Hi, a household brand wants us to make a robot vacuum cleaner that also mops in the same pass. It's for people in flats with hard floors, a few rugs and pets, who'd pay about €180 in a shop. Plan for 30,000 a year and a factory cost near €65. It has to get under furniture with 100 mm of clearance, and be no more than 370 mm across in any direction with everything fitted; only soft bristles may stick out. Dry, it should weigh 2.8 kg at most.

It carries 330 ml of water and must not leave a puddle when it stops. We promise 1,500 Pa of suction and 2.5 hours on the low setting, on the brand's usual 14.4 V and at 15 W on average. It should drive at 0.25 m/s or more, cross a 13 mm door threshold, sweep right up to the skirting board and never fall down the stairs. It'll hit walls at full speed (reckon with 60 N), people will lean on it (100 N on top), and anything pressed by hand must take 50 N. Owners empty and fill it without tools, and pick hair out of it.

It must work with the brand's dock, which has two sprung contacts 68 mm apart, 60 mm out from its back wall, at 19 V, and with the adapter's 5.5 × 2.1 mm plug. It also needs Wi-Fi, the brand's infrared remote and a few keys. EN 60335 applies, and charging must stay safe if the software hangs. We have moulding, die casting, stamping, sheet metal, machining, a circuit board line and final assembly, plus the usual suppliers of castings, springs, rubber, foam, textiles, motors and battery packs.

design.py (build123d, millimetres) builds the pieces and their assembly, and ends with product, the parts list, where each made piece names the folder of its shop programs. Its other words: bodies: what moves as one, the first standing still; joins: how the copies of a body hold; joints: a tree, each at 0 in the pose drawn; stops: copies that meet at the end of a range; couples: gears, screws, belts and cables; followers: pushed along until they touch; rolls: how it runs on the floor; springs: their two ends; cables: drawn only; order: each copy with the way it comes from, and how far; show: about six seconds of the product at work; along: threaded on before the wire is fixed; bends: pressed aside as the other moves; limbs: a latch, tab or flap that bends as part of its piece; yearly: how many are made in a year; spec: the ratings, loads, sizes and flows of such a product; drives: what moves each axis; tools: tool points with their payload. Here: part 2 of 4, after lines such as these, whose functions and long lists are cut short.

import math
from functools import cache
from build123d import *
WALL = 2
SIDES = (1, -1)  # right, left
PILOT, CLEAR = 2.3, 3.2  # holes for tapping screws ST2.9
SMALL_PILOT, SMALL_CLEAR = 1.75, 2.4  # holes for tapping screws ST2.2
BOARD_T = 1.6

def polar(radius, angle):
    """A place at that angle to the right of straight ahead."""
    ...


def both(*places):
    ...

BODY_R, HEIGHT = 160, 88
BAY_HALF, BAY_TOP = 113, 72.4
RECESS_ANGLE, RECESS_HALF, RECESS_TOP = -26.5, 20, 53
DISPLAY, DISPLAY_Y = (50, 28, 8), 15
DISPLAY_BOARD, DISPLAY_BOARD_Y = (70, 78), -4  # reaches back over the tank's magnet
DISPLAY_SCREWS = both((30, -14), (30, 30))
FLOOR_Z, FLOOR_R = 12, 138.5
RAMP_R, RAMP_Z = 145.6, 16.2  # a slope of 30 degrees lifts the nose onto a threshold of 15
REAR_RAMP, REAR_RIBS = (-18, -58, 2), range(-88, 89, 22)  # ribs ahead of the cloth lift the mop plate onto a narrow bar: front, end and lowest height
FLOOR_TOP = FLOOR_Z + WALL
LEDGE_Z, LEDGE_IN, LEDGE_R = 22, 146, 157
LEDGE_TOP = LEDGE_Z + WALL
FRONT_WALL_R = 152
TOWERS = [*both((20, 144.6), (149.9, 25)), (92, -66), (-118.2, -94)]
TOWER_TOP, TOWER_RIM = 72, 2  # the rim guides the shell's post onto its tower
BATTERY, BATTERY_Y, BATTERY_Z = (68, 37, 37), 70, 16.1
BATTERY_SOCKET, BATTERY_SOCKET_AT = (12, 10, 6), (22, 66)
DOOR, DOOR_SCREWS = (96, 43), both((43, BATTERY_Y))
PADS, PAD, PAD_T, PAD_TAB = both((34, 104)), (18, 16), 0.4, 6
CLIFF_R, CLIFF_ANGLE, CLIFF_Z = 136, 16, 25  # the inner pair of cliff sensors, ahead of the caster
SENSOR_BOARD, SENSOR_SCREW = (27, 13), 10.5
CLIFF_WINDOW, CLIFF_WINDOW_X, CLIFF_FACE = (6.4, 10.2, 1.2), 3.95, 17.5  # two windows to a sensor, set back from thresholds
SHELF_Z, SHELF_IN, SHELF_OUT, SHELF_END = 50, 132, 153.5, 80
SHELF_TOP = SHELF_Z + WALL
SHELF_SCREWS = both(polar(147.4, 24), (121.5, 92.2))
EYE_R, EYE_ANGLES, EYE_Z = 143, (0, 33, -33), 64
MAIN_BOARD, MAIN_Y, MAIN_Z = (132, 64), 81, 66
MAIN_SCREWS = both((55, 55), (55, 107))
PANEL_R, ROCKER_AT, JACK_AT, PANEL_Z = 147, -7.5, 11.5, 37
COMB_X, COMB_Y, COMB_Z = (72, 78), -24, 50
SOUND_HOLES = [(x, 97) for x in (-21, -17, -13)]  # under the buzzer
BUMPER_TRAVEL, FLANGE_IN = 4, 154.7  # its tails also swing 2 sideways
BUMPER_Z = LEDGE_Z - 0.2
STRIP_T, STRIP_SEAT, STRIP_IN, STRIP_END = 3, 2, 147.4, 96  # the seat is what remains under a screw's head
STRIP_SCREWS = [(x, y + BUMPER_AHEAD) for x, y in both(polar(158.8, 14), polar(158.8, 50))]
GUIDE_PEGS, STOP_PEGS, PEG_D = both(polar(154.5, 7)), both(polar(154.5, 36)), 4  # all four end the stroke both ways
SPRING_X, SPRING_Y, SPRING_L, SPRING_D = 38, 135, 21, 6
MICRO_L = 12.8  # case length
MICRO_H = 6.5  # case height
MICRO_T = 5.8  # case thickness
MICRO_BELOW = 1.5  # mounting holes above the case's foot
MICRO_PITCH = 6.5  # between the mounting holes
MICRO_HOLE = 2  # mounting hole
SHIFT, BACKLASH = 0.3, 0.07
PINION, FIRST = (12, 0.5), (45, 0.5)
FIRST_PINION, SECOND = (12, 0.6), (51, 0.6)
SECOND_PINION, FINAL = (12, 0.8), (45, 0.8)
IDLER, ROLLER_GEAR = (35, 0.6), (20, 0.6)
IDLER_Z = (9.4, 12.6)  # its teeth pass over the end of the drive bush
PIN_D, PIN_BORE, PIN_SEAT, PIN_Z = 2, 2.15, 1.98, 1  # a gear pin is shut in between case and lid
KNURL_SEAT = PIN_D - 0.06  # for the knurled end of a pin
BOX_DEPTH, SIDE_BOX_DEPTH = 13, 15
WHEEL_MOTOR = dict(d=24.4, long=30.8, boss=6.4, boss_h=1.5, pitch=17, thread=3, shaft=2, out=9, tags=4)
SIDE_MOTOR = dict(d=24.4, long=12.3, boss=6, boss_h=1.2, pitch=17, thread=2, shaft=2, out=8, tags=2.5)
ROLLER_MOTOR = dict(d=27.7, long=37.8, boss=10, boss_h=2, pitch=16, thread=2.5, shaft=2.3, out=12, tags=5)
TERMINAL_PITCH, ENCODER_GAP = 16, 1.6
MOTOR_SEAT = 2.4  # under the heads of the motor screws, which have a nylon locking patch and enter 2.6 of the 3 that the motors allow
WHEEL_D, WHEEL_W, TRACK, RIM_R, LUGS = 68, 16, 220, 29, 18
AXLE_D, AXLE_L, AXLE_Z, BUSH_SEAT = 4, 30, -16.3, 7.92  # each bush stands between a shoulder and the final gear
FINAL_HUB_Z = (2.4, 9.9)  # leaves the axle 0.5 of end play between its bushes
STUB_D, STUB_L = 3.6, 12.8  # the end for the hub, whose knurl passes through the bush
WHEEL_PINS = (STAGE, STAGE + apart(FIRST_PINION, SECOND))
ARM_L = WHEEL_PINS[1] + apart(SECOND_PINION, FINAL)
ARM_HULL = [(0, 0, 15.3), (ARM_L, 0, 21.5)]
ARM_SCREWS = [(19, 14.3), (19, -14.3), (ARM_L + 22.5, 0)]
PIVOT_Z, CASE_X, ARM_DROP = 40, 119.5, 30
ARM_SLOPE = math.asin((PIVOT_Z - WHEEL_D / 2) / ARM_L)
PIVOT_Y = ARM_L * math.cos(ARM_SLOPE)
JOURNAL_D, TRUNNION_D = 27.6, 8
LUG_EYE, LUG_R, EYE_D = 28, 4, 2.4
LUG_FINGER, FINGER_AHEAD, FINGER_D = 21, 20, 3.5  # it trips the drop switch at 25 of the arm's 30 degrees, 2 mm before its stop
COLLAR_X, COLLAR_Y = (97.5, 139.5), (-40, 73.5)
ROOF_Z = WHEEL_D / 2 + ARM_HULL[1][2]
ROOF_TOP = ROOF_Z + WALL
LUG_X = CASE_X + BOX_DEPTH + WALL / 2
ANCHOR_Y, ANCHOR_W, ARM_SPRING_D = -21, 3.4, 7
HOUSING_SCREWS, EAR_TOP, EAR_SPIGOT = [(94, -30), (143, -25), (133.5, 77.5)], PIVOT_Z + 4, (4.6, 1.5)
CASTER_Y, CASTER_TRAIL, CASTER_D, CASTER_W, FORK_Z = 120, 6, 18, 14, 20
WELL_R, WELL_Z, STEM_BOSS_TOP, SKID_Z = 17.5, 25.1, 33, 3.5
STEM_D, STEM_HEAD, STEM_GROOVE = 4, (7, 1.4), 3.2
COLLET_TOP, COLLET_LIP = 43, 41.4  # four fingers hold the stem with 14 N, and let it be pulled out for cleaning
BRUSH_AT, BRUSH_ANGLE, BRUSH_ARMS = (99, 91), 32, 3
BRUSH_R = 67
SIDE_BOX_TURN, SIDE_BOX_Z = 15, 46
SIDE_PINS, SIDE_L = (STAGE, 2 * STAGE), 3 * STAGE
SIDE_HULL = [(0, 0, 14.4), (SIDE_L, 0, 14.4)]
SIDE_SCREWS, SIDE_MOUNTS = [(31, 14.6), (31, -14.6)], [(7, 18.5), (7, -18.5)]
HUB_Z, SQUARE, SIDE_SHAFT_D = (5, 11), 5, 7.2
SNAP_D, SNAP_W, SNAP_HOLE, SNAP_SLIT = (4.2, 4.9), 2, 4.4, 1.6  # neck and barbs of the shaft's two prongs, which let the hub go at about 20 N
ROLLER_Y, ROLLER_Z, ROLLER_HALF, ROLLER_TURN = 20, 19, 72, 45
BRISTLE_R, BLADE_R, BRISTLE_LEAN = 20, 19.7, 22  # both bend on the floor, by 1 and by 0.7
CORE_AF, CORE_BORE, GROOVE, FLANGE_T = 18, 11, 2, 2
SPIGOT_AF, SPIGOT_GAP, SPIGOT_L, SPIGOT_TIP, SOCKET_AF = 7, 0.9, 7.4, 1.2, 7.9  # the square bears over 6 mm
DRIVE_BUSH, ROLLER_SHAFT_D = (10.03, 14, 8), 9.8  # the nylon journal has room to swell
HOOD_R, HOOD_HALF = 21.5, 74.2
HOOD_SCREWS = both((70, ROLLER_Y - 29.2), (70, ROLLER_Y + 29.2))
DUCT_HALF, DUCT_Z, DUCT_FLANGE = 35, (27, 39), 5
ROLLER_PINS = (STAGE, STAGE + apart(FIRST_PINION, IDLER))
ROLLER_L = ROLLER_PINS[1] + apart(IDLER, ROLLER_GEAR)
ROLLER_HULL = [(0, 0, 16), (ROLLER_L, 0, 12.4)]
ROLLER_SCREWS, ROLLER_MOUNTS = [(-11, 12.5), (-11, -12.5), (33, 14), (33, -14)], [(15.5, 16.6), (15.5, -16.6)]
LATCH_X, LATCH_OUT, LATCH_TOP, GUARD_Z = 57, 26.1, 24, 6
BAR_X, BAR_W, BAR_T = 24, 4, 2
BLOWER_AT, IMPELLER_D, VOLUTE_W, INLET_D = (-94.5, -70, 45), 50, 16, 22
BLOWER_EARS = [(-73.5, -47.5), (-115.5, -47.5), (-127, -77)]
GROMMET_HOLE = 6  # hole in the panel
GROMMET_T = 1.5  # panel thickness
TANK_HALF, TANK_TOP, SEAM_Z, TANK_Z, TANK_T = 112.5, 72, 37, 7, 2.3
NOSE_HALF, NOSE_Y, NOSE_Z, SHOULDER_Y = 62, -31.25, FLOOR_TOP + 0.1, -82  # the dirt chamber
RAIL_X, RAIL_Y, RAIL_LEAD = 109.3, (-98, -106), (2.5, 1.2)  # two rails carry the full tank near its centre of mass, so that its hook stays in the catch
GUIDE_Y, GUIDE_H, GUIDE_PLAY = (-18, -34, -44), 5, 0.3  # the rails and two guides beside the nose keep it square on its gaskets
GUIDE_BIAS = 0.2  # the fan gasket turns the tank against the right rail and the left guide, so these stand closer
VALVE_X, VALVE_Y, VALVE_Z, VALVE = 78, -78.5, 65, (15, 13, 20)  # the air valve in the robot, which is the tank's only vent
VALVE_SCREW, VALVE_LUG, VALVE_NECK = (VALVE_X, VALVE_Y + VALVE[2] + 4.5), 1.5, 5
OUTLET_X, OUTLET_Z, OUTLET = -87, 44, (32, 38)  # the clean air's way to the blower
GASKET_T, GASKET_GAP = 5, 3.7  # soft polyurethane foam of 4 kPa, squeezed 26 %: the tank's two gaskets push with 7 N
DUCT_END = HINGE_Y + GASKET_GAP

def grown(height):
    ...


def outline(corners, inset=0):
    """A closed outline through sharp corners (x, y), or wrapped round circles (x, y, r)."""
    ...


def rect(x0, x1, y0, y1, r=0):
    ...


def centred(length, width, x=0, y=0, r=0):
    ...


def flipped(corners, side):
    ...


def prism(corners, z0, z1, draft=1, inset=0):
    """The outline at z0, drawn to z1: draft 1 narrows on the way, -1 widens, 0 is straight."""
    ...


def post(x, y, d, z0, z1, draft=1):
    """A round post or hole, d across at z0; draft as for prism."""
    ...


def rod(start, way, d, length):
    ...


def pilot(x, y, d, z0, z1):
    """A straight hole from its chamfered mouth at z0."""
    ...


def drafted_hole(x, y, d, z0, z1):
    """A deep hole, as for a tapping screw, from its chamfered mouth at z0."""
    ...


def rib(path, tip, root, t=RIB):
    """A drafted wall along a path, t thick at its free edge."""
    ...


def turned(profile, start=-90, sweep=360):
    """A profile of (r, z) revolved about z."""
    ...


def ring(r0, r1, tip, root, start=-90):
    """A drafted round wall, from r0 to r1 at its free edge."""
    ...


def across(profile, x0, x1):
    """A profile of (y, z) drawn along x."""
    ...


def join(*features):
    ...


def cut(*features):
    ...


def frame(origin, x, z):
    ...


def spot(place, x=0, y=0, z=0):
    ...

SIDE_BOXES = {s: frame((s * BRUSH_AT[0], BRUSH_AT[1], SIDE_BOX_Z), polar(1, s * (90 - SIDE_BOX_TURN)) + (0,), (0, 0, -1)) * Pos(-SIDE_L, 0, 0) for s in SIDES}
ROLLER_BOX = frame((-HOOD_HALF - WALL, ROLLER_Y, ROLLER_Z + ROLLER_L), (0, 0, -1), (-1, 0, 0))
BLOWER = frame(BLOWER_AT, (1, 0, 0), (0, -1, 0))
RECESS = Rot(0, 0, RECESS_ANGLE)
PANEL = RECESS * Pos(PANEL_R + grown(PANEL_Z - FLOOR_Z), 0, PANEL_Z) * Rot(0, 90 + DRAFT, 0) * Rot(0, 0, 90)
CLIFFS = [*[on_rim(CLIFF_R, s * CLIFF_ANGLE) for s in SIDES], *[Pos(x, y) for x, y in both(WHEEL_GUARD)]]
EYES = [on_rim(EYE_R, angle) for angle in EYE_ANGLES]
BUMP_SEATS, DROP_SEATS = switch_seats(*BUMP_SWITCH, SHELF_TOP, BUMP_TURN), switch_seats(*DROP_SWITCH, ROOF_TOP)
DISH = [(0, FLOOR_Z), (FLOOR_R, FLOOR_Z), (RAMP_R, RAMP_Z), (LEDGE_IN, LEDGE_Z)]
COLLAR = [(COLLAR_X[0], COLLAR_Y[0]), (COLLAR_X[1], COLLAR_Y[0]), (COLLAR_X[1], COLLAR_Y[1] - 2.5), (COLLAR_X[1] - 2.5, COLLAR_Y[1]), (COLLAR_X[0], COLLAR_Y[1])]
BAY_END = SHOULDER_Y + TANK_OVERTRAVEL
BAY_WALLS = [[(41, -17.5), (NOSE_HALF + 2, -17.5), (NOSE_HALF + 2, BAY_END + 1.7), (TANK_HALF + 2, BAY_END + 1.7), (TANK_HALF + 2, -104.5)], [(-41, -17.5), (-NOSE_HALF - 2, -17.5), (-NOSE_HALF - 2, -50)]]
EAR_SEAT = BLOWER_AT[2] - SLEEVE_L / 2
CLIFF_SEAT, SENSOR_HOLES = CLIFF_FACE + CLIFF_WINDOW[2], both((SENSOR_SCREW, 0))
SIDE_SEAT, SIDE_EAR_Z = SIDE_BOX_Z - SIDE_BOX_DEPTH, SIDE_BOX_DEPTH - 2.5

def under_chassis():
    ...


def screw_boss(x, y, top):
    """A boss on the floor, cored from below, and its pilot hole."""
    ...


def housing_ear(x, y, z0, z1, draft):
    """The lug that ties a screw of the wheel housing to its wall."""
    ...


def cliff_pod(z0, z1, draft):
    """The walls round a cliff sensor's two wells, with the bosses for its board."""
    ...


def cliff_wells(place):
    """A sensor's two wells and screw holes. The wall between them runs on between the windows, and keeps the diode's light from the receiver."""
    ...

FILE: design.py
def saddles(side):
    """The two seats of a wheel arm's pivot, half in the chassis and half in the housing."""
    return [rod((side * (COLLAR_X[0] - 1), PIVOT_Y, PIVOT_Z), (side, 0, 0), JOURNAL_D + 0.3, 5), rod((side * (COLLAR_X[1] - 4), PIVOT_Y, PIVOT_Z), (side, 0, 0), TRUNNION_D + 0.3, 5)]


def stem_bore():
    """The caster stem's seat, up to the lip of the collet."""
    r, lip = STEM_D / 2 + 0.05, STEM_GROOVE / 2 + 0.05
    return Pos(0, CASTER_Y) * turned([(0, WELL_Z), (r + 0.4, WELL_Z), (r + 0.1, WELL_Z + 0.3), (r, COLLET_LIP - 0.7), (lip, COLLET_LIP - 0.2), (lip, COLLET_LIP), (0, COLLET_LIP)])


def collet_room():
    """The ramp over the lip, and the slits between the four fingers."""
    r, lip = STEM_D / 2 + 0.05, STEM_GROOVE / 2 + 0.05
    mouth = turned([(0, COLLET_LIP), (lip, COLLET_LIP), (lip, COLLET_LIP + 0.2), (r, COLLET_LIP + 0.6), (r + 0.05, COLLET_TOP), (0, COLLET_TOP)])
    return [Pos(0, CASTER_Y) * mouth, *[prism(centred(*size, 0, CASTER_Y), STEM_BOSS_TOP, COLLET_TOP, -1) for size in ((8.4, 1.2), (1.2, 8.4))]]


def recess_room(sill=LEDGE_TOP):
    """The switch recess with the holes for the rocker and the charging socket."""
    room = RECESS * prism([(PANEL_R, -RECESS_HALF), (200, -RECESS_HALF - 4), (200, RECESS_HALF + 4), (PANEL_R, RECESS_HALF)], FLOOR_Z, RECESS_TOP + 3) - post(0, 0, 500, sill, 0, 0)
    return room + PANEL * prism(centred(19.2, 12.9, ROCKER_AT), 1, -3, 0) + PANEL * post(JACK_AT, 0, 8.2, 1, -3, 0)


def tank_guides(side):
    """The rail under the tank's flank and the guide beside its nose, each with a lead-in."""
    (front, end), (run, rise), root = RAIL_Y, RAIL_LEAD, TANK_HALF + 1.5
    rail = prism(flipped([(RAIL_X, front), (root, front), (root, end), (RAIL_X + rise, end), (RAIL_X, end + run)], side), LEDGE_Z, LEDGE_TOP, 0)
    ramp = across([(end, LEDGE_TOP - rise), (end + run, LEDGE_TOP), (end, LEDGE_TOP)], -BODY_R, BODY_R)
    face, wall = NOSE_HALF - grown(SEAM_Z - NOSE_Z) + GUIDE_PLAY, NOSE_HALF + 2
    guide = prism(flipped([(face, GUIDE_Y[0]), (face, GUIDE_Y[1]), (wall, GUIDE_Y[2]), (wall, GUIDE_Y[0])], side), FLOOR_Z + 1, FLOOR_TOP + GUIDE_H)
    return [Pos(-GUIDE_BIAS, 0) * (rail - ramp), Pos(GUIDE_BIAS, 0) * guide]


@cache
def make_chassis():
    roller_way = rect(-HOOD_HALF, HOOD_HALF, ROLLER_Y - HOOD_R, ROLLER_Y + HOOD_R)
    battery = centred(BATTERY[0] + 2, BATTERY[1] + 2, 0, BATTERY_Y, 1.5)
    battery_top = BATTERY_Z + BATTERY[2]
    bosses = [screw_boss(x, y, top) for places, top in (
        (both(*HOUSING_SCREWS), PIVOT_Z), (SHELF_SCREWS, SHELF_Z), (MAIN_SCREWS, MAIN_Z), (BLOWER_EARS, EAR_SEAT), ([VALVE_SCREW], VALVE_Z - VALVE[1] / 2),
        ([spot(box, *at)[:2] for box in SIDE_BOXES.values() for at in SIDE_MOUNTS], SIDE_SEAT)) for x, y in places]
    with BuildPart() as chassis:
        join(turned([*DISH, (LEDGE_R, LEDGE_Z), (LEDGE_R, LEDGE_TOP), (LEDGE_IN - 1.9, LEDGE_TOP), (RAMP_R - 1.9, RAMP_Z + 1.2), (FLOOR_R - 0.6, FLOOR_TOP), (0, FLOOR_TOP)]))
        side_walls = ring(LEDGE_R - 1.8, LEDGE_R - 0.2, 32, LEDGE_TOP - 0.5) & prism(rect(-200, 200, -105, COLLAR_Y[1] - 4), LEDGE_Z, 33)
        join(side_walls, ring(FRONT_WALL_R - 1.6, FRONT_WALL_R, SHELF_Z, LEDGE_TOP - 0.5) & prism(rect(-200, 200, SHELF_SCREWS[2][1], 200), LEDGE_Z, SHELF_Z + 1))
        join(*[prism(flipped(COLLAR, side), PIVOT_Z, FLOOR_Z + 1, -1) - prism(flipped(COLLAR, side), PIVOT_Z, FLOOR_Z + 1, 1, WALL) for side in SIDES])  # wheel collars
        join(*[rib(path, BAY_TOP - 1, FLOOR_Z + 1, 1.5) for path in BAY_WALLS], rib([(-42, -17.5), (42, -17.5)], DUCT_Z[0] - 3.5, FLOOR_Z + 1, 1.5))  # the tank's bay
        join(prism(battery, FLOOR_Z + 1, battery_top + WALL, 1, -WALL), prism(centred(DOOR[0] + 4, DOOR[1] + 4, 0, BATTERY_Y, 4), FLOOR_TOP, FLOOR_TOP + WALL, 0))  # battery box
        join(*[post(x, y, 4.8, FLOOR_TOP + 9.6, FLOOR_TOP, -1) for x, y in DOOR_SCREWS])
        join(post(0, CASTER_Y, 2 * (WELL_R + WALL), WELL_Z + WALL, FLOOR_Z + 1, -1), post(0, CASTER_Y, 8, STEM_BOSS_TOP, WELL_Z, -1), post(0, CASTER_Y, STEM_D + 2.4, COLLET_TOP, STEM_BOSS_TOP - 1, -1))  # caster well
        join(*[place * cliff_pod(CLIFF_Z, FLOOR_Z + 1, -1) for place in CLIFFS])
        join(RECESS * prism([(PANEL_R - WALL, -RECESS_HALF - WALL), (LEDGE_R - 2.2, -RECESS_HALF - 2.6), (LEDGE_R - 2.2, RECESS_HALF + 2.6), (PANEL_R - WALL, RECESS_HALF + WALL)], FLOOR_Z, RECESS_TOP + 3))
        join(*[post(x, y, 8.6, TOWER_TOP + TOWER_RIM, FLOOR_Z + 1, -1) for x, y in TOWERS], *[boss for boss, hole in bosses])
        join(*[housing_ear(x, y, PIVOT_Z, FLOOR_Z + 1, -1) for x, y in both(*HOUSING_SCREWS)])
        join(*[rib([spot(box, SIDE_MOUNTS[0][0], -side * SIDE_MOUNTS[0][1])[:2], (side * MAIN_SCREWS[2][0], MAIN_SCREWS[2][1])], SIDE_SEAT - 1, FLOOR_Z + 1, 2.6) for side, box in SIDE_BOXES.items()])
        catches = [(x, ROLLER_Y + side * (LATCH_OUT + 1.8)) for x in (LATCH_X, -LATCH_X) for side in SIDES]
        join(*[rib([(x - 5, y), (x + 5, y)], LATCH_TOP, FLOOR_Z + 1, 1.6) for x, y in catches])  # catches for the guard
        join(rib([(VALVE_X, -74), (VALVE_X, -3)], FLOOR_TOP + 6, FLOOR_Z + 1), *[rib([(side * 75, -16), (side * 98, -16)], FLOOR_TOP + 6, FLOOR_Z + 1) for side in SIDES])  # floor ribs
        join(*[Pos(x, y) * turned([(3.25, FLOOR_Z + 1), (4.7, FLOOR_Z + 1), (4.6, FLOOR_TOP + 2), (3.7, FLOOR_TOP + 2), (3.3, FLOOR_TOP + 1.2)], 180 * (y < ROLLER_Y), 180) for x, y in HOOD_SCREWS])  # half cups locate the hood
        comb = rib([(NOSE_HALF + 2, COMB_Y), (COMB_X[1] + 6, COMB_Y)], COMB_Z + 4, FLOOR_Z + 1)
        join(comb.cut(*[prism(centred(3.8, 6, x, COMB_Y), COMB_Z - 1.7, COMB_Z + 5, -1) for x in COMB_X]))  # holds the leads of rocker and socket
        cut(under_chassis())
        join(*[place * cliff_pod(LEDGE_Z, CLIFF_FACE, 1) for place in CLIFFS[2:]])  # the outer pods stand out under the ledge
        join(*[post(x, y, PEG_D, LEDGE_Z, BUMPER_Z - STRIP_T, 0) for x, y in GUIDE_PEGS + STOP_PEGS])
        front, end, low = REAR_RAMP
        ramp = across([(front, FLOOR_Z + 1), (front, FLOOR_Z), (end + 3, low), (end + 1.5, low), (end, low + 1.5), (end, FLOOR_Z + 1)], -100, 100)
        join(*[ramp & rib([(x, front), (x, end)], low, FLOOR_Z + 1) for x in REAR_RIBS])
        cut(recess_room(), prism(rect(-TANK_HALF - 0.6, TANK_HALF + 0.6, -200, BAY_END - grown(SEAM_Z - FLOOR_Z)), FLOOR_Z, 33, -1))
        cut(prism(centred(VALVE_NECK + 0.2, 6, VALVE_X, BAY_END + 1.7), VALVE_Z - VALVE_NECK / 2, BAY_TOP, -1))  # notch for the air valve's neck
        join(*[guide for side in SIDES for guide in tank_guides(side)])
        for side in SIDES:  # wheel openings
            x0, x1 = COLLAR_X[0] + 2.6, COLLAR_X[1] - 2.6
            cut(prism(flipped([(x0, -37), (x1, -37), (x1, 64), (CASE_X - 1.5, 64), (CASE_X - 1.5, 48), (x0, 48)], side), FLOOR_Z, LEDGE_TOP + 0.5, -1), *saddles(side))
        cut(prism(roller_way, FLOOR_Z, FLOOR_TOP, 0), prism(rect(-94, -HOOD_HALF, ROLLER_Y - 15.5, ROLLER_Y + 15.5), FLOOR_Z, FLOOR_TOP, 0), prism(rect(HOOD_HALF, 81, ROLLER_Y - 5.5, ROLLER_Y + 5.5), FLOOR_Z, FLOOR_TOP, 0))
        cut(*[prism(rect(x - 4.4, x + 4.4, y - math.copysign(1, y - ROLLER_Y), y - math.copysign(3.8, y - ROLLER_Y)), FLOOR_Z, FLOOR_TOP, 0) for x, y in catches])
        cut(prism(battery, FLOOR_Z, battery_top), prism(centred(*DOOR, 0, BATTERY_Y, 3), FLOOR_Z, FLOOR_TOP, 0, -0.2), *[drafted_hole(x, y, SMALL_PILOT, FLOOR_TOP, FLOOR_TOP + 8.3) for x, y in DOOR_SCREWS])
        cut(post(0, CASTER_Y, 2 * WELL_R, WELL_Z, FLOOR_Z, -1), stem_bore(), *collet_room())
        for place in CLIFFS:
            cut(*cliff_wells(place), *[place * prism(centred(*CLIFF_WINDOW[:2], side * CLIFF_WINDOW_X, r=1), CLIFF_SEAT, FLOOR_Z - 1, -1, -0.08) for side in SIDES])
        cut(*[hole for boss, hole in bosses], *[post(x, y, 6, TOWER_TOP - 2.5, FLOOR_Z - 1, -1) + post(x, y, CLEAR, TOWER_TOP - 2.5, TOWER_TOP, 0) for x, y in TOWERS])
        cut(*[drafted_hole(x, y, 6.2, TOWER_TOP + TOWER_RIM, TOWER_TOP) for x, y in TOWERS], *[post(x, y, 11.4, FLOOR_Z, FLOOR_TOP + 3, -1) for x, y in both(BRUSH_AT)])
        cut(*[prism([(x, y - BUMPER_TRAVEL, 3.6), (x, y + 20, 3.6)], LEDGE_Z, LEDGE_TOP + 0.5, 0) for x, y in STRIP_SCREWS])  # room for the bumper's bosses
        with BuildSketch(Plane.XY.offset(FLOOR_Z)):
            with Locations(*HOOD_SCREWS):
                Circle(CLEAR / 2)
            with Locations(*SOUND_HOLES):
                Circle(1.25)
            with Locations(*[(x, y + side * (PAD[1] / 2 - 0.6)) for x, y in PADS for side in SIDES]):
                Rectangle(PAD_TAB + 0.2, 1.2)
        extrude(amount=WALL, mode=Mode.SUBTRACT)
        with BuildSketch(Plane.XY.offset(battery_top)):  # vents and the lead's way out
            with Locations((-20, BATTERY_Y)), GridLocations(8, 0, 3, 1):
                SlotOverall(24, 3, rotation=90)
            with Locations((BATTERY_SOCKET_AT[0] - 8, BATTERY_Y)):
                RectangleRounded(36, 26, 4)
        extrude(amount=WALL, mode=Mode.SUBTRACT)
    return chassis.part


def make_battery():
    length, width, high = BATTERY
    with BuildPart() as pack:
        with BuildSketch(Plane.YZ):
            with Locations((0, high / 2)):
                RectangleRounded(width, high, 9)
        extrude(amount=length / 2, both=True)
        with Locations((BATTERY_SOCKET_AT[0], BATTERY_SOCKET_AT[1] - BATTERY_Y, high)):
            Box(*BATTERY_SOCKET, align=(Align.CENTER, Align.CENTER, Align.MIN))
    return pack.part


def make_battery_door():
    with BuildPart() as door:
        with BuildSketch():
            RectangleRounded(*DOOR, 3)
            with Locations(*[(x, y - BATTERY_Y) for x, y in DOOR_SCREWS]):
                Circle(SMALL_CLEAR / 2, mode=Mode.SUBTRACT)
        extrude(amount=WALL)
    return door.part


def make_battery_pad():
    with BuildPart() as pad:
        with BuildSketch():
            RectangleRounded(56, 22, 3)
        extrude(amount=3)
    return pad.part


PAD_FOLD = 4


def charging_pad(folded):
    """The pad with its two tabs, which pass through the floor and are folded over it."""
    half, t = PAD[1] / 2, PAD_T
    if folded:
        tab = [(half - 2 * t, -t), (half, -t, 2 * t - 0.001), (half, WALL + t, 2 * t), (half - PAD_FOLD, WALL + t), (half - PAD_FOLD, WALL), (half - t, WALL, t), (half - t, 0, t - 0.001), (half - 2 * t, 0)]
    else:
        tip = WALL - t + math.pi * 0.75 * t + PAD_FOLD - 2 * t
        tab = [(half - 2 * t, -t), (half, -t, 2 * t - 0.001), (half, tip), (half - t, tip), (half - t, 0, t - 0.001), (half - 2 * t, 0)]
    with BuildPart() as pad:
        add(across(tab, -PAD_TAB / 2, PAD_TAB / 2))
        mirror(about=Plane.XZ)
        add(prism(centred(PAD[0], PAD[1] - 6 * t, r=1), -t, 0, 0))
        add(prism(centred(PAD_TAB, PAD[1] - 4 * t), -t, 0, 0))
    return pad.part


def make_charging_pad():
    return charging_pad(True)


def make_cliff_window():
    with BuildPart() as window:
        with BuildSketch():
            RectangleRounded(*CLIFF_WINDOW[:2], 1)
        extrude(amount=CLIFF_WINDOW[2])
    return window.part


def hook_windows(seat):
    """The windows in the plate under the two hooks of a lever switch."""
    middle, end = MICRO_H / 2 - MICRO_BELOW, MICRO_L / 2 + 0.1
    return [seat * prism(rect(side * (end - 1.1), side * end, middle - 1.8, middle + 1.8), MICRO_T + 0.05, -WALL - 0.5, -1) for side in SIDES]


def switch_seat(seat):
    """Two pins locate a lever switch, and two hooks snap over its ends."""
    end, top = MICRO_L / 2 + 0.1, MICRO_T + 0.05
    hook = [(end - 0.1, -0.5), (end + 1.4, -0.5), (end + 1.1, top + 1.6), (end + 0.3, top + 1.6), (end - 0.5, top + 0.5), (end - 0.5, top), (end - 0.1, top)]
    for side in SIDES:
        place = seat * Pos(0, MICRO_H / 2 - MICRO_BELOW) * Rot(0, 0, -90 * side)
        join(seat * post(side * MICRO_PITCH / 2, 0, MICRO_HOLE - 0.1, -0.5, 4.5), place * (across(hook, -2, 2) & prism(centred(3.4, 30), -0.5, top + 2)))
    cut(*hook_windows(seat))


def make_sensor_shelf():
    eye_screws = [spot(place, side * SENSOR_SCREW)[:2] for place in EYES for side in SIDES]
    with BuildPart() as shelf:
        with BuildSketch(Plane.XY.offset(SHELF_Z)):
            Circle(SHELF_OUT)
            Circle(SHELF_IN, mode=Mode.SUBTRACT)
            with Locations((0, SHELF_END)):
                Rectangle(400, 200, align=(Align.CENTER, Align.MIN), mode=Mode.INTERSECT)
            with Locations(*SHELF_SCREWS[2:]):
                Circle(4.5)
            with Locations(*TOWERS[:2]):  # the two towers locate it
                Circle(4.65, mode=Mode.SUBTRACT)
            with Locations(*SHELF_SCREWS):
                Circle(CLEAR / 2, mode=Mode.SUBTRACT)
        extrude(amount=WALL)
        half = [(SPRING_D / 2 + 3.2, SPRING_Y + 10), (SPRING_D / 2 + 1, SPRING_Y + 6), (SPRING_D / 2 + 1, SPRING_Y - 0.8)]
        join(*[Pos(side * SPRING_X, 0) * rib(half + flipped(half, -1)[::-1], SHELF_TOP + 7.5, SHELF_TOP - 0.5, 1.5) for side in SIDES])  # flared cradles, which the bumper's springs find
        join(*[post(x, y, 4.6, EYE_Z, SHELF_TOP - 0.5, -1) for x, y in eye_screws])
        for seat in BUMP_SEATS.values():
            switch_seat(seat)
        cut(*[drafted_hole(x, y, SMALL_PILOT, EYE_Z, SHELF_TOP) for x, y in eye_screws])
    return shelf.part


def board(length, width, holes, d):
    with BuildPart() as bare:
        with BuildSketch():
            RectangleRounded(length, width, 2)
            with Locations(*holes):
                Circle(d / 2, mode=Mode.SUBTRACT)
        extrude(amount=BOARD_T)
    return bare.part


MAIN_HOLES = [(x, y - MAIN_Y) for x, y in MAIN_SCREWS]
DISPLAY_HOLES = [(x, y - DISPLAY_BOARD_Y) for x, y in DISPLAY_SCREWS]
ENCODER_D, ENCODER_BORE, ENCODER_TAG, ENCODER_HOLES = 24, 3.2, 2.6, both((TERMINAL_PITCH / 2, 0))


def make_main_board():
    return board(*MAIN_BOARD, MAIN_HOLES, CLEAR)


def make_display_board():
    return board(*DISPLAY_BOARD, DISPLAY_HOLES, SMALL_CLEAR)


def make_cliff_board():
    return board(*SENSOR_BOARD, SENSOR_HOLES, SMALL_CLEAR)


def make_eye_board():
    return board(*SENSOR_BOARD, SENSOR_HOLES, SMALL_CLEAR)


def make_encoder_board():
    with BuildPart() as bare:
        with BuildSketch():
            Circle(ENCODER_D / 2)
            Circle(ENCODER_BORE / 2, mode=Mode.SUBTRACT)
            with Locations(*ENCODER_HOLES):
                Circle(ENCODER_TAG / 2, mode=Mode.SUBTRACT)
        extrude(amount=BOARD_T)
    return bare.part


def make_display():
    with BuildPart() as display:
        Box(DISPLAY[0], DISPLAY[1], DISPLAY[2] - 0.2, align=(Align.CENTER, Align.CENTER, Align.MIN))
    return display.part


def component(length, width, high):
    """A bought part that is soldered flat onto a board."""
    with BuildPart() as block:
        Box(length, width, high, align=(Align.CENTER, Align.CENTER, Align.MIN))
    return block.part


# Caster
CHEEK_X = CASTER_W / 2 + 0.3


def caster_pin_hole():
    return rod((-CHEEK_X - 3, -CASTER_TRAIL, CASTER_D / 2), (1, 0, 0), KNURL_SEAT, 2 * CHEEK_X + 6)


def make_caster_fork():
    with BuildPart() as fork:
        join(post(0, 0, 2 * WELL_R - 2, FORK_Z, FORK_Z + WALL, 0), post(0, 0, 9, FORK_Z + WALL, WELL_Z, 0))
        skid = across([(-12.5, FORK_Z), (12.8, FORK_Z), (12.6, FLOOR_Z + 0.5), (2, SKID_Z, 3), (-CASTER_TRAIL - 3, SKID_Z, 2)], -20, 20)  # the cheeks lead the roller up a threshold
        join(*[skid & prism(rect(side * CHEEK_X, side * (CHEEK_X + 2.9), -20, 20), FORK_Z, SKID_Z) for side in SIDES])
        cut(pilot(0, 0, STEM_D + 0.2, FORK_Z, WELL_Z), caster_pin_hole())
    return fork.part


def make_caster_roller():
    r, half = CASTER_D / 2, CASTER_W / 2
    side = [(r - 0.1, half - 3), (r - 0.8, half - 0.5), (r - 2.6, half - 0.5), (r - 2.5 - grown(half) - 0.2, 1), (3, 1), (2.9, half), (PIN_BORE / 2, half)]
    with BuildPart() as roller:
        join(turned([(r, 0), *side, *[(u, -v) for u, v in side[::-1]]]))
    return roller.part


STEM_Z = FORK_Z - 0.3
STEM_L, GROOVE_AT = COLLET_TOP + 1 - STEM_Z, (COLLET_LIP - 0.8 - STEM_Z, COLLET_LIP + 0.55 - STEM_Z)


def make_caster_stem():
    r, neck, (low, high) = STEM_D / 2, STEM_GROOVE / 2, GROOVE_AT
    with BuildPart() as stem:
        join(turned([(0, -STEM_HEAD[1]), (STEM_HEAD[0] / 2, -STEM_HEAD[1], 0.4), (STEM_HEAD[0] / 2, 0), (r, 0), (r, low), (neck, low), (neck, high), (r, high), (r, STEM_L - 0.8), (r - 0.5, STEM_L), (0, STEM_L)]))
    return stem.part


# Blower and its duct
def make_blower():
    scroll = lambda extra: [((IMPELLER_D / 2 + 1 + 4.5 * k / 8 + extra) * math.cos(a), (IMPELLER_D / 2 + 1 + 4.5 * k / 8 + extra) * math.sin(a)) for k in range(9) for a in [math.radians(148 + 302 * k / 8)]]
    with BuildPart() as blower:
        for extra, z0, z1, mode in ((1.5, 0, -VOLUTE_W, Mode.ADD), (0, -1.5, 1.5 - VOLUTE_W, Mode.SUBTRACT)):
            points = scroll(extra)
            with BuildSketch(Plane.XY.offset(z0)):
                with BuildLine():
                    Spline(*points)
                    Polyline(points[-1], (-42, points[-1][1]), (-42, 15.5 - extra), points[0])
                make_face()
            extrude(amount=z1 - z0, mode=mode)
        join(post(0, 0, 30, -VOLUTE_W, -VOLUTE_W - 12, 0))  # motor
        for x, y in BLOWER_EARS:
            ear = prism([(x, y, 5.4), (x, BLOWER_AT[1] + VOLUTE_W / 2 + 7 * (y > BLOWER_AT[1]), 5.4)], BLOWER_AT[2] - GROMMET_T / 2, BLOWER_AT[2] + GROMMET_T / 2, 0) - post(x, y, GROMMET_HOLE, 0, 99, 0)
            join(BLOWER.inverse() * ear - post(0, 0, IMPELLER_D + 4, 0, 1.5 - VOLUTE_W, 0))
        cut(post(0, 0, INLET_D, 0, -2, 0), post(0, 0, 3.06, 2 - VOLUTE_W, -VOLUTE_W - 10, 0))
    return blower.part


def make_impeller():
    back = 2.1 - VOLUTE_W
    with BuildPart() as impeller:
        join(post(0, 0, IMPELLER_D, back, back + 1.2, 0), post(0, 0, 7, back, back + 5, 0), post(0, 0, 3, back, -VOLUTE_W - 9.9, 0))
        with BuildSketch(Plane.XY.offset(back)):
            with PolarLocations(0, 9):
                add(SlotArc(Edge.make_three_point_arc((10, 0), (17, -6), (19, -15)), 1, mode=Mode.PRIVATE))
        extrude(amount=-back - 2.2)
    return impeller.part


DUCT_DEPTH = BLOWER_AT[1] - SHOULDER_Y - GASKET_GAP + grown(OUTLET[1] / 2 + GASKET_T)

def make_fan_duct():
    mouth = centred(OUTLET[0] + 4, OUTLET[1] + 2, OUTLET_X - 1 - BLOWER_AT[0], OUTLET_Z - BLOWER_AT[2], 2)
    with BuildPart() as duct:
        join(prism(mouth, DUCT_DEPTH - 1.8, 0, 1, -1.8), prism(mouth, DUCT_DEPTH, DUCT_DEPTH - 1.8, 0, -5))
        cut(prism(mouth, DUCT_DEPTH, 1.8), post(0, 0, INLET_D - 1, 0, 2, 0))
    return duct.part


# Gears
def teeth(gear, shift, z0, z1, driven=False):
    """Involute teeth of 20 degrees. A driver has a tooth toward +x, a driven wheel a gap toward -x."""
    count, module = gear
    pressure, pitch = math.radians(20), count * module / 2
    base, tip, root = pitch * math.cos(pressure), pitch + module * (1 + shift), pitch - module * (1.25 - shift)
    involute = lambda angle: math.tan(angle) - angle
    half = lambda r: (math.pi / 2 + 2 * shift * math.tan(pressure) - BACKLASH) / count + involute(pressure) - involute(math.acos(min(base / r, 1)))
    radii = [max(base, root), (max(base, root) + tip) / 2, tip]
    at = lambda r, angle: (r * math.cos(angle), r * math.sin(angle))
    edges = []
    for k in range(count):
        middle = math.tau * k / count + driven * (math.pi + math.pi / count)
        rise, fall = [at(r, middle - half(r)) for r in radii], [at(r, middle + half(r)) for r in radii[::-1]]
        if root < base:
            rise[0], fall[-1] = at(root, middle - half(root)), at(root, middle + half(root))
        edges += [Edge.make_three_point_arc(*rise), Edge.make_line(rise[-1], fall[0]), Edge.make_three_point_arc(*fall), Edge.make_line(fall[-1], at(root, middle + math.tau / count - half(root)))]
    return Solid.extrude(Face(Wire(edges)).translate((0, 0, z0)), (0, 0, z1 - z0))


def pinion(motor):
    with BuildPart() as gear:
        join(teeth(PINION, SHIFT, 4.4, 8.4))
        cut(pilot(0, 0, motor["shaft"] - 0.06, 4.4, 8.4))
    return gear.part


def make_pinion():
    return pinion(WHEEL_MOTOR)


def make_roller_pinion():
    return pinion(ROLLER_MOTOR)


def cluster(wheel, wheel_z, small, small_z):
    """A wheel and its pinion in one piece, turning on a pin."""
    with BuildPart() as gear:
        join(teeth(wheel, -SHIFT, *wheel_z, driven=True), teeth(small, SHIFT, *small_z))
        cut(post(0, 0, PIN_BORE, 0, 20, 0))
    return gear.part


def make_first_gear():
    return cluster(FIRST, (5, 8.4), FIRST_PINION, (8.4, 12.6))


def make_second_gear():
    return cluster(SECOND, (9, 12.6), SECOND_PINION, (3.1, 9))


SIDE_GEAR_Z, SIDE_GEAR_W, SIDE_STEP = 4.6, 3, 3.4


def make_side_gear():
    return cluster(FIRST, (SIDE_GEAR_Z, SIDE_GEAR_Z + SIDE_GEAR_W), PINION, (SIDE_GEAR_Z + SIDE_GEAR_W, SIDE_GEAR_Z + SIDE_GEAR_W + 3.6))


def make_idler():
    with BuildPart() as gear:
        join(teeth(IDLER, -SHIFT, *IDLER_Z, driven=True))
        cut(post(0, 0, PIN_BORE, 0, 20, 0))
    return gear.part


def make_final_gear():
    with BuildPart() as gear:
        join(teeth(FINAL, -SHIFT, 3.1, 8.6, driven=True))
        cut(post(0, 0, 29, 3.1, 4.7, 0), post(0, 0, 29, 7, 8.6, 0))  # web
        join(post(0, 0, 9, *FINAL_HUB_Z, 0))
        cut(pilot(0, 0, AXLE_D - 0.06, *FINAL_HUB_Z))
    return gear.part


SIDE_SHAFT_END, SIDE_SQUARE_END = SIDE_BOX_Z - HUB_Z[1], SIDE_BOX_Z - HUB_Z[0] - 1.5
SIDE_OUT_Z = SIDE_GEAR_Z + 2 * SIDE_STEP


def make_side_output():
    with BuildPart() as gear:
        join(teeth(FIRST, -SHIFT, SIDE_OUT_Z, SIDE_OUT_Z + SIDE_GEAR_W, driven=True), post(0, 0, 3.6, SIDE_OUT_Z, WALL + 0.15))
        join(post(0, 0, SIDE_SHAFT_D, SIDE_SHAFT_END, SIDE_OUT_Z + SIDE_GEAR_W, -1), Rot(0, 0, SIDE_BOX_TURN - BRUSH_ANGLE) * prism(centred(SQUARE, SQUARE), SIDE_SHAFT_END, SIDE_SQUARE_END))
        under, (neck, barb) = SIDE_BOX_Z - HUB_Z[0], SNAP_D
        tip = under + 2
        join(turned([(0, SIDE_SQUARE_END - 0.5), (neck / 2, SIDE_SQUARE_END - 0.5), (neck / 2, under - 0.1), (barb / 2, under + 0.6), (1.7, tip), (0, tip)]))  # barbs under the hub, ramped both ways
        turn = Rot(0, 0, SIDE_BOX_TURN - BRUSH_ANGLE)
        cut(*[turn * (prism(rect(side * SNAP_W / 2, side * 4, -4, 4), under - 0.5, tip + 0.5, 0) - post(0, 0, neck + 0.04, 0, 99, 0)) for side in SIDES])  # beside the barbs only the neck remains, since bending doesn't narrow the prongs along the slit
        cut(turn * prism(centred(10, SNAP_SLIT), tip + 0.5, SIDE_SHAFT_END - 0.5), post(0, 0, 2, tip + 0.5, SIDE_OUT_Z + SIDE_GEAR_W))  # the slit ends below the bearing
    return gear.part


SPIGOT_END = ROLLER_HALF - HOOD_HALF - WALL + SPIGOT_GAP


def squares(*rows):
    """A square that changes its size along z; rows are (side, z)."""
    return Solid.make_loft([outline(centred(side, side)).translate((0, 0, z)) for side, z in rows], ruled=True)


def make_roller_gear():
    with BuildPart() as gear:
        join(teeth(ROLLER_GEAR, SHIFT, 9.1, 12.6, driven=True), post(0, 0, ROLLER_SHAFT_D, 9.1, SPIGOT_END))
        tip = SPIGOT_END - SPIGOT_L - SPIGOT_TIP
        square = squares((SPIGOT_AF + 0.07, SPIGOT_END), (SPIGOT_AF - 0.07, SPIGOT_END - SPIGOT_L), (SPIGOT_AF - 2.5, tip))
        join(Rot(0, 0, ROLLER_TURN) * square & post(0, 0, ROLLER_SHAFT_D - 0.3, SPIGOT_END, tip))  # its corners pass through the bush
        cut(post(0, 0, 4.6, 12.6, SPIGOT_END + 2), post(0, 0, 2.8, SPIGOT_END + 2, tip + 2.5))
    return gear.part


# Gearboxes
def gear_case(hull, depth, motor, screws, pins):
    """The tub with the motor's seat, the screw ears and the posts for the gear pins; pins maps x to the post's top."""
    join(prism(hull, depth, 0), *[post(x, y, 5, depth, 0) for x, y in screws])
    cut(prism(hull, depth, WALL, 1, 1.8).cut(*[post(x, y, 5, depth, 0, -1) for x, y in screws]))
    join(*[post(x, 0, 4.4, top, WALL - 0.5, -1) for x, top in pins.items()], *[post(0, side * motor["pitch"] / 2, 2 * motor["thread"] + 0.6, 1, MOTOR_SEAT, 0) for side in SIDES])
    cut(*[post(x, 0, PIN_SEAT, top, PIN_Z, 0) for x, top in pins.items()], *[drafted_hole(x, y, SMALL_PILOT, depth, WALL) for x, y in screws])
    cut(post(0, 0, motor["boss"] + 0.1, 0, WALL, 0), *[post(0, side * motor["pitch"] / 2, motor["thread"] + 0.3, 0, MOTOR_SEAT, 0) for side in SIDES])


def gear_cover(hull, depth, screws, pins):
    """The lid, which the gear pins locate; pins maps x to the end of the boss over its gear."""
    join(prism(hull, depth, depth + WALL, 0), *[post(x, y, 5, depth, depth + WALL, 0) for x, y in screws])
    join(*[post(x, 0, 4.4, z0, z1, -1) for x, low in pins.items() for z0, z1 in ((low, depth + 0.5), (depth + WALL + 1.5, depth + 1))])  # capped, so that no pin walks out
    cut(*[pilot(x, 0, PIN_D + 0.04, low, depth + WALL + 0.4) for x, low in pins.items()], *[post(x, y, SMALL_CLEAR, depth, depth + WALL, 0) for x, y in screws])


def make_arm_case():
    shoulder, end = COLLAR_X[0] + WALL + 0.4 - CASE_X, COLLAR_X[0] - 0.5 - CASE_X
    with BuildPart() as case:
        gear_case(ARM_HULL, BOX_DEPTH, WHEEL_MOTOR, ARM_SCREWS, dict(zip(WHEEL_PINS, (4.9, 3))))
        join((post(0, 0, 30, 0, shoulder, 1.7) + post(0, 0, JOURNAL_D, shoulder, end, 0)) - post(0, 0, WHEEL_MOTOR["d"] + 0.3, 0, end, -1))  # sleeve round the motor, the inner pivot
        join(post(ARM_L, 0, 11.6, 0, -3, 0))
        cut(pilot(ARM_L, 0, BUSH_SEAT, WALL, -2), post(ARM_L, 0, AXLE_D + 0.8, -2, -3, 0))
    return case.part


def arm_cover():
    """The arm's lid with the outer pivot, the spring's lug and the finger that trips the drop switch."""
    up = lambda r, ahead=0: polar(-r, math.degrees(ARM_SLOPE) + ahead)
    eye, finger = up(LUG_EYE), up(LUG_FINGER, FINGER_AHEAD)
    top, shoulder = BOX_DEPTH + WALL, COLLAR_X[1] - WALL - 0.4 - CASE_X
    with BuildPart() as cover:
        join(prism([(0, 0, LUG_R), (*eye, LUG_R), (*finger, FINGER_D)], BOX_DEPTH, top, 0))
        gear_cover(ARM_HULL, BOX_DEPTH, ARM_SCREWS, dict.fromkeys(WHEEL_PINS, 12.8))
        join(post(0, 0, 11, top, shoulder, 0), post(0, 0, TRUNNION_D, shoulder, shoulder + 2.8, 0), post(ARM_L, 0, 11.6, BOX_DEPTH, 10, 0), post(*finger, FINGER_D, 4.5, BOX_DEPTH, -1))
        cut(post(0, 0, 5, BOX_DEPTH, shoulder + 1), pilot(ARM_L, 0, BUSH_SEAT, 10, 14), post(*eye, EYE_D, BOX_DEPTH, top, 0))
        cut(post(ARM_L, 0, AXLE_D - 0.8, 14, top, 0))  # an anvil backs the axle here while the wheel is pressed on
    return cover.part


def make_right_arm_cover():
    return arm_cover()


def make_left_arm_cover():
    with BuildPart() as cover:
        add(mirror(arm_cover(), Plane.XZ, mode=Mode.PRIVATE))
    return cover.part


def axle_profile(stock=0):
    r, stub = AXLE_D / 2 + stock, STUB_D / 2
    return [(0, 0), (stub - 0.3, 0), (stub, 0.5), (stub, STUB_L - 0.2), (r, STUB_L + 0.1), (r, AXLE_L - 0.5), (r - 0.3, AXLE_L), (0, AXLE_L)]


def make_axle():
    with BuildPart() as axle:
        join(turned(axle_profile()))
    return axle.part


def crown(half):
    return [(RIM_R - 0.4, -half), (RIM_R, 0), (RIM_R - 0.4, half)]


def make_wheel_hub():
    half = WHEEL_W / 2
    side = [(RIM_R - 2.2, half), (RIM_R - 2.4, 1), (4.6, 1)]
    with BuildPart() as hub:
        join(turned([*crown(half), *side, (4.5, 6), (0, 6), (0, -7), (4.5, -7), *[(u, -v) for u, v in side[::-1]]]))
        spokes = [[polar(r, 60 * k) for r in (4, RIM_R - 1.5)] for k in range(6)]
        join(*[rib(spoke, way * 5, way * 0.5) for spoke in spokes for way in SIDES])
        cut(pilot(0, 0, STUB_D - 0.06, 6, -1.5), post(0, 0, STUB_D + 0.1, -1.5, -7, -1))
    return hub.part


def make_tyre():
    half, r = WHEEL_W / 2, WHEEL_D / 2
    with BuildPart() as tyre:
        join(turned([*crown(half), (r - 2.3, half), (r - 2, 1), (r, 1), (r, -1), (r - 2, -1), (r - 2.3, -half)]))
        for way in SIDES:  # two staggered rows of lugs
            band = turned([(r - 3, way), (r, way), (r - 0.4, way * half), (r - 3, way * half)])
            lug = band & prism(centred(6, 10, 0, r), way, way * half)
            join(*[Rot(0, 0, (k + (way > 0) / 2) * 360 / LUGS) * lug for k in range(LUGS)])
    return tyre.part


ANCHOR_Z = PIVOT_Z + LUG_EYE


def anchor_window(side=1):
    """The window in the housing's roof under the nib that keeps the spring on its post."""
    return prism(rect(side * (LUG_X - 1.2), side * (LUG_X + 1.2), ANCHOR_Y - ANCHOR_W - 0.2, ANCHOR_Y - ANCHOR_W / 2), ANCHOR_Z + 1, ROOF_Z - 1, -1)


def housing_body(inset=0):
    reach = WHEEL_D / 2 + 4 - inset
    fender = rod((COLLAR_X[0] - 5, 0, WHEEL_D / 2), (1, 0, 0), 2 * reach, 40) & prism(rect(COLLAR_X[0], CASE_X + 1.5, -60, 60), PIVOT_Z, 80, 1, inset)
    return prism(COLLAR, PIVOT_Z, ROOF_TOP - inset, 1, inset) + fender


@cache
def make_right_wheel_housing():
    drop = math.radians(ARM_DROP)
    stop = PIVOT_Y - (ROOF_TOP - PIVOT_Z) * math.tan(drop) - LUG_R / math.cos(drop)
    finger, hook_seat = PIVOT_Y + polar(LUG_FINGER, FINGER_AHEAD)[0], ANCHOR_Z - 0.6
    with BuildPart() as housing:
        join(housing_body(), *[housing_ear(x, y, PIVOT_Z, EAR_TOP, 1) for x, y in HOUSING_SCREWS])
        cut(housing_body(WALL), *saddles(1), *[post(x, y, CLEAR, PIVOT_Z, EAR_TOP, 0) + pilot(x, y, EAR_SPIGOT[0] + 0.15, PIVOT_Z, PIVOT_Z + EAR_SPIGOT[1] + 0.2) for x, y in HOUSING_SCREWS])
        cut(prism(rect(LUG_X - 1.7, LUG_X + 1.7, stop, finger + FINGER_D + 1), ROOF_Z, ROOF_TOP, 0), prism(rect(CASE_X + 3.5, LUG_X, finger - 3, finger + 3), ROOF_Z, ROOF_TOP, 0))  # the lug's slot ends its travel
        join(prism(centred(ANCHOR_W, ANCHOR_W, LUG_X, ANCHOR_Y), ANCHOR_Z + 2.6, ROOF_TOP - 0.5, -1), prism(rect(LUG_X - 1.1, LUG_X + 1.1, ANCHOR_Y - ANCHOR_W, ANCHOR_Y), ANCHOR_Z + 1, ANCHOR_Z + 2.6, 0))
        for x in (LUG_X - 2.4, LUG_X + 2.4):  # cheeks hold the post up to the hook, and low ribs pass under the coils
            join(rib([(x, COLLAR_Y[0] + 1.2), (x, ANCHOR_Y + ANCHOR_W / 2)], hook_seat, ROOF_TOP - 0.5, 1.6), rib([(x, ANCHOR_Y), (x, stop - 10)], ROOF_TOP + 2.5, ROOF_TOP - 0.5, 1.5))
        join(rib([(CASE_X, ANCHOR_Y + 0.4), (COLLAR_X[1] - 1.2, ANCHOR_Y + 0.4)], hook_seat - 4, ROOF_TOP - 0.5, 1.6))
        switch_seat(DROP_SEATS[1])
        cut(anchor_window())
    return housing.part


def make_left_wheel_housing():
    with BuildPart() as housing:
        add(mirror(make_right_wheel_housing(), Plane.YZ, mode=Mode.PRIVATE))
    return housing.part


def make_side_case():
    with BuildPart() as case:
        join(*[prism([(x, y, 3.2), (x, y * 0.7, 3.2)], SIDE_EAR_Z, SIDE_BOX_DEPTH, 0) for x, y in SIDE_MOUNTS])
        gear_case(SIDE_HULL, SIDE_BOX_DEPTH, SIDE_MOTOR, SIDE_SCREWS, {x: SIDE_GEAR_Z + k * SIDE_STEP - 0.1 for k, x in enumerate(SIDE_PINS)})
        join(post(SIDE_L, 0, 7, SIDE_GEAR_Z + SIDE_STEP - 0.4, WALL - 0.5, -1))
        cut(drafted_hole(SIDE_L, 0, 3.6, SIDE_GEAR_Z + SIDE_STEP - 0.4, WALL), *[post(x, y, CLEAR, SIDE_EAR_Z, SIDE_BOX_DEPTH, 0) for x, y in SIDE_MOUNTS])
    return case.part


def make_side_cover():
    low, end = SIDE_OUT_Z + SIDE_GEAR_W + 0.1, SIDE_BOX_Z - FLOOR_Z
    with BuildPart() as cover:
        gear_cover(SIDE_HULL, SIDE_BOX_DEPTH, SIDE_SCREWS, {x: SIDE_OUT_Z + k * SIDE_STEP for k, x in enumerate(SIDE_PINS)})
        join(post(SIDE_L, 0, 11, end, SIDE_BOX_DEPTH + 1, -1), post(SIDE_L, 0, 11, low, SIDE_BOX_DEPTH, 0))  # the long plain bearing
        cut(post(SIDE_L, 0, SIDE_SHAFT_D + 0.16, end, low, -1))
    return cover.part


def make_roller_case():
    with BuildPart() as case:
        gear_case(ROLLER_HULL, BOX_DEPTH, ROLLER_MOTOR, ROLLER_SCREWS, dict(zip(ROLLER_PINS, (4.9, IDLER_Z[0] - 0.1))))
        bush = DRIVE_BUSH[1]
        join(post(ROLLER_L, 0, bush + 3.4, 8.8, WALL - 0.5, -1), *[post(x, y, 6, BOX_DEPTH, 0) for x, y in ROLLER_MOUNTS])
        cut(post(ROLLER_L, 0, bush - 0.08, 1, 4, 0), post(ROLLER_L, 0, bush + 0.04, 4, 8.8, -2), post(ROLLER_L, 0, ROLLER_SHAFT_D + 1, 1, 0, -4), *[drafted_hole(x, y, PILOT, 0, BOX_DEPTH - WALL) for x, y in ROLLER_MOUNTS])
    return case.part


def make_roller_cover():
    with BuildPart() as cover:
        gear_cover(ROLLER_HULL, BOX_DEPTH, ROLLER_SCREWS, dict.fromkeys(ROLLER_PINS, 12.8))
        join(post(ROLLER_L, 0, 8, 12.8, BOX_DEPTH, 0))
    return cover.part


# Side brush
TUFT_ROOT, TUFT_Z, ARM_END = (3.2, 2.4), 6.2, 24


def make_brush_hub():  # the square carries the torque, and the shaft's barbs only hold the hub up
    low, high = HUB_Z
    with BuildPart() as hub:
        join(turned([(0, low), (9, low, 1.5), (11, high), (0, high)]))
        join(*[Rot(0, 0, k * 360 / BRUSH_ARMS) * prism(rect(8, ARM_END, -3, 3), high, TUFT_Z) for k in range(BRUSH_ARMS)])
        cut(ring(5.2, 7.6, low + 1.8, high), prism(centred(SQUARE, SQUARE), high, low + 1.5, 1, -0.08), post(0, 0, SNAP_HOLE, low, low + 1.5, 0))
        cut(*[Rot(0, 0, k * 360 / BRUSH_ARMS) * prism(rect(12, ARM_END + 1, -TUFT_ROOT[0] / 2, TUFT_ROOT[0] / 2), TUFT_Z - 1, TUFT_Z + TUFT_ROOT[1], 0) for k in range(BRUSH_ARMS)])
    return hub.part


def make_tuft():
    rows = [(12, *TUFT_ROOT, TUFT_Z), (ARM_END + 0.5, *TUFT_ROOT, TUFT_Z), (40, 7, 2, 2.2), (BRUSH_R - 0.4, 13, 1.2, 0)]
    with BuildPart() as tuft:
        for x, width, thick, z in rows:
            with BuildSketch(Plane.YZ.offset(x)):
                with Locations((0, z + thick / 2)):
                    Rectangle(width, thick)
        loft(ruled=True)
    return tuft.part


# Roller, hood and guard
CORE_HALF = ROLLER_HALF - FLANGE_T
CORE_QUARTER = [(CORE_AF / 2 - GROOVE, 1), (CORE_AF / 2, 1), (CORE_AF / 2, 4.4), (4.4, CORE_AF / 2), (1, CORE_AF / 2), (1, CORE_AF / 2 - GROOVE)]
CORE_OUTLINE = [(x * c - y * s, x * s + y * c) for c, s in ((1, 0), (0, 1), (-1, 0), (0, -1)) for x, y in CORE_QUARTER]
BLADE_ROOT, BAR_ROOM = CORE_AF / 2 - GROOVE, 10


def make_roller_core():
    with BuildPart() as core:
        with BuildSketch():
            Polygon(*CORE_OUTLINE, align=None)
            Rectangle(CORE_BORE, CORE_BORE, mode=Mode.SUBTRACT)
        extrude(amount=CORE_HALF, both=True)
    return core.part


def roller_plug():
    """A hair flange on a square plug, which points to -z."""
    join(post(0, 0, 26, 0, FLANGE_T, 0), prism(centred(CORE_BORE - 0.1, CORE_BORE - 0.1), 0, -3, 0), prism(centred(CORE_BORE - 0.1, CORE_BORE - 0.1), -3, -10))


def make_drive_plug():
    with BuildPart() as plug:
        roller_plug()
        floor = FLANGE_T + SPIGOT_GAP - SPIGOT_L - SPIGOT_TIP - 0.2
        cut(squares((SOCKET_AF + 1, FLANGE_T), (SOCKET_AF + 0.07, FLANGE_T - 0.5), (SOCKET_AF - 0.07, floor)), post(0, 0, 7, -10, floor - 1.5))
    return plug.part


def make_bush_plug():
    with BuildPart() as plug:
        roller_plug()
        cut(pilot(0, 0, 5.92, FLANGE_T, FLANGE_T - 4), post(0, 0, 5.2, FLANGE_T - 4, -8.5))
    return plug.part


def make_blade():
    with BuildPart() as blade:
        with BuildSketch():
            Polygon(*rect(-CORE_HALF + 0.5, CORE_HALF - 0.5, BLADE_ROOT, BLADE_R), align=None)
            with Locations(*both((BAR_X, BAR_ROOM + 10))):
                RectangleRounded(BAR_W + 2.6, 20, 1, mode=Mode.SUBTRACT)
        extrude(amount=1, both=True)
    return blade.part


def make_bristle_row():
    rows = [(k / 4 * (CORE_HALF - 1), (abs(k) / 2 - 1) * BRISTLE_LEAN) for k in range(-4, 5)]  # its lean makes the V, and it is trimmed round
    with BuildPart() as row:
        for x, lean in rows:
            with BuildSketch(Plane.YZ.offset(x)):
                Polygon((CORE_AF / 2 + 0.2, -1), polar(BRISTLE_R, 93.5 - lean), polar(BRISTLE_R, 86.5 - lean), (CORE_AF / 2 + 0.2, 1), align=None)
        loft(ruled=True)
        join(prism(rect(1 - CORE_HALF, CORE_HALF - 1, BLADE_ROOT, CORE_AF / 2 + 0.2), -1, 1, 0))
        cut(*[prism(centred(BAR_W + 2.6, 20, x, BAR_ROOM + 10), -12, 12, 0) for x in (BAR_X, -BAR_X)])
    return row.part


CAP_BLOCK = 8


def make_end_cap():
    with BuildPart() as cap:
        join(prism(rect(-8, 8, FLOOR_Z - ROLLER_Z, 7, 1), 0, HOOD_HALF - ROLLER_HALF - 0.5, 0), prism(centred(CAP_BLOCK, CAP_BLOCK), 1, 7.5))
        cut(pilot(0, 0, 2.92, 0, 6.3))
    return cap.part


def make_end_pin():  # its head stands behind the roller's bush, so that the cap stays on
    with BuildPart() as pin:
        join(turned([(0, -1), (2.25, -1, 0.3), (2.25, 0), (1.5, 0), (1.5, 10.7), (1.2, 11), (0, 11)]))
    return pin.part


def hood_body(inset=0):
    r = HOOD_R + WALL - inset
    arch = across([(ROLLER_Y - r - 0.1, FLOOR_TOP), (ROLLER_Y + r + 0.1, FLOOR_TOP), (ROLLER_Y + r - 0.2, ROLLER_Z + r, r - 0.5), (ROLLER_Y - r + 0.2, ROLLER_Z + r, r - 0.5)], -90, 90)
    return arch & (prism(rect(-HOOD_HALF, HOOD_HALF, -20, 60), FLOOR_TOP, 50) if inset else prism(rect(-HOOD_HALF - 9, HOOD_HALF + WALL, -20, 60), FLOOR_TOP, 50) & prism(rect(-HOOD_HALF - WALL, 90, -20, 60), FLOOR_TOP, 50, 0))


def duct(inset, y):
    """The throat from the tank's inlet forward to y."""
    return frame((0, DUCT_END, 0), (-1, 0, 0), (0, 1, 0)) * prism(rect(-DUCT_HALF, DUCT_HALF, *DUCT_Z, 2), 0, y - DUCT_END, -1 if inset else 1, inset)


def bracket_holes():
    return [ROLLER_BOX * post(x, y, CLEAR, 0, -2.6, 0) for x, y in ROLLER_MOUNTS]


def hood_notches():
    """The notches in its ends for the roller's end cap and for the drive."""
    return [prism(centred(6, width, side * (HOOD_HALF + 1), ROLLER_Y), ROLLER_Z + width / 2, FLOOR_TOP, -1) for side, width in ((1, CAP_BLOCK + 0.2), (-1, ROLLER_SHAFT_D + 1))]


THROAT_WALL_Y = ROLLER_Y - HOOD_R - WALL - 0.3


def make_hood():
    x0 = -HOOD_HALF - WALL
    with BuildPart() as hood:
        join(hood_body(), duct(-1.8, ROLLER_Y - 2))
        flange = centred(2 * (DUCT_HALF + DUCT_FLANGE), 2 * 2.6, 0, DUCT_END)
        join(*[prism(flange, sum(DUCT_Z) / 2, z + way * DUCT_FLANGE) & prism(rect(-60, 60, DUCT_END, 0), 0, 60, 0) for z, way in zip(DUCT_Z, (-1, 1))])  # seat for the inlet gasket
        upright = across([(THROAT_WALL_Y, FLOOR_TOP), (ROLLER_Y, FLOOR_TOP), (ROLLER_Y, sum(DUCT_Z) / 2), (THROAT_WALL_Y - 0.2, sum(DUCT_Z) / 2)], -60, 60)
        join(upright & prism(centred(2 * DUCT_HALF + 4, 90), FLOOR_TOP, 40))  # the wall stands upright under the throat
        bracket = prism(rect(x0 - 3, x0 + 1.9, ROLLER_Y - 21, ROLLER_Y + 21), 52.5, ROLLER_Z + 6, -1) & prism(rect(x0, 0, -20, 60), 0, 60, 0)
        join(bracket - ROLLER_BOX * post(0, 0, ROLLER_MOTOR["d"] + 1, 1, -4, 0))  # carries the gearbox
        join(*[post(x, y, 6, FLOOR_TOP + 10, FLOOR_TOP, -1) + rib([(x, y), (x, (y + ROLLER_Y) / 2)], FLOOR_TOP + 9, FLOOR_TOP, WALL) for x, y in HOOD_SCREWS])
        cut(prism(rect(-DUCT_HALF + 2, DUCT_HALF - 2, ROLLER_Y - HOOD_R + 0.8, ROLLER_Y), DUCT_Z[0] + 1, FLOOR_TOP, -1))  # a land on the throat's lip
        cut(hood_body(WALL), duct(0, ROLLER_Y - 2), *bracket_holes(), *hood_notches(), *[drafted_hole(x, y, PILOT, FLOOR_TOP, FLOOR_TOP + 8.4) for x, y in HOOD_SCREWS])
    return hood.part


LATCHES = [(x, side) for x in (LATCH_X, -LATCH_X) for side in SIDES]
LIP_L, LIP_H = 140, 9
GUARD_LIP = HOOD_R - 0.6


def latch_windows():
    """The windows under the guard's four barbs."""
    return [prism(rect(x - 4.1, x + 4.1, ROLLER_Y + side * (LATCH_OUT + 0.7), ROLLER_Y + side * (LATCH_OUT + 2.2)), LATCH_TOP + 1, FLOOR_Z - WALL, -1) for x, side in LATCHES]


def latch_part(x, side, profile):
    """A latch's arm or barb from its profile of (outward, z)."""
    return across([(ROLLER_Y + side * (LATCH_OUT + out), z) for out, z in profile], x - 5, x + 5) & prism(centred(8, 80, x, ROLLER_Y), FLOOR_Z - 1, LATCH_TOP + 4)
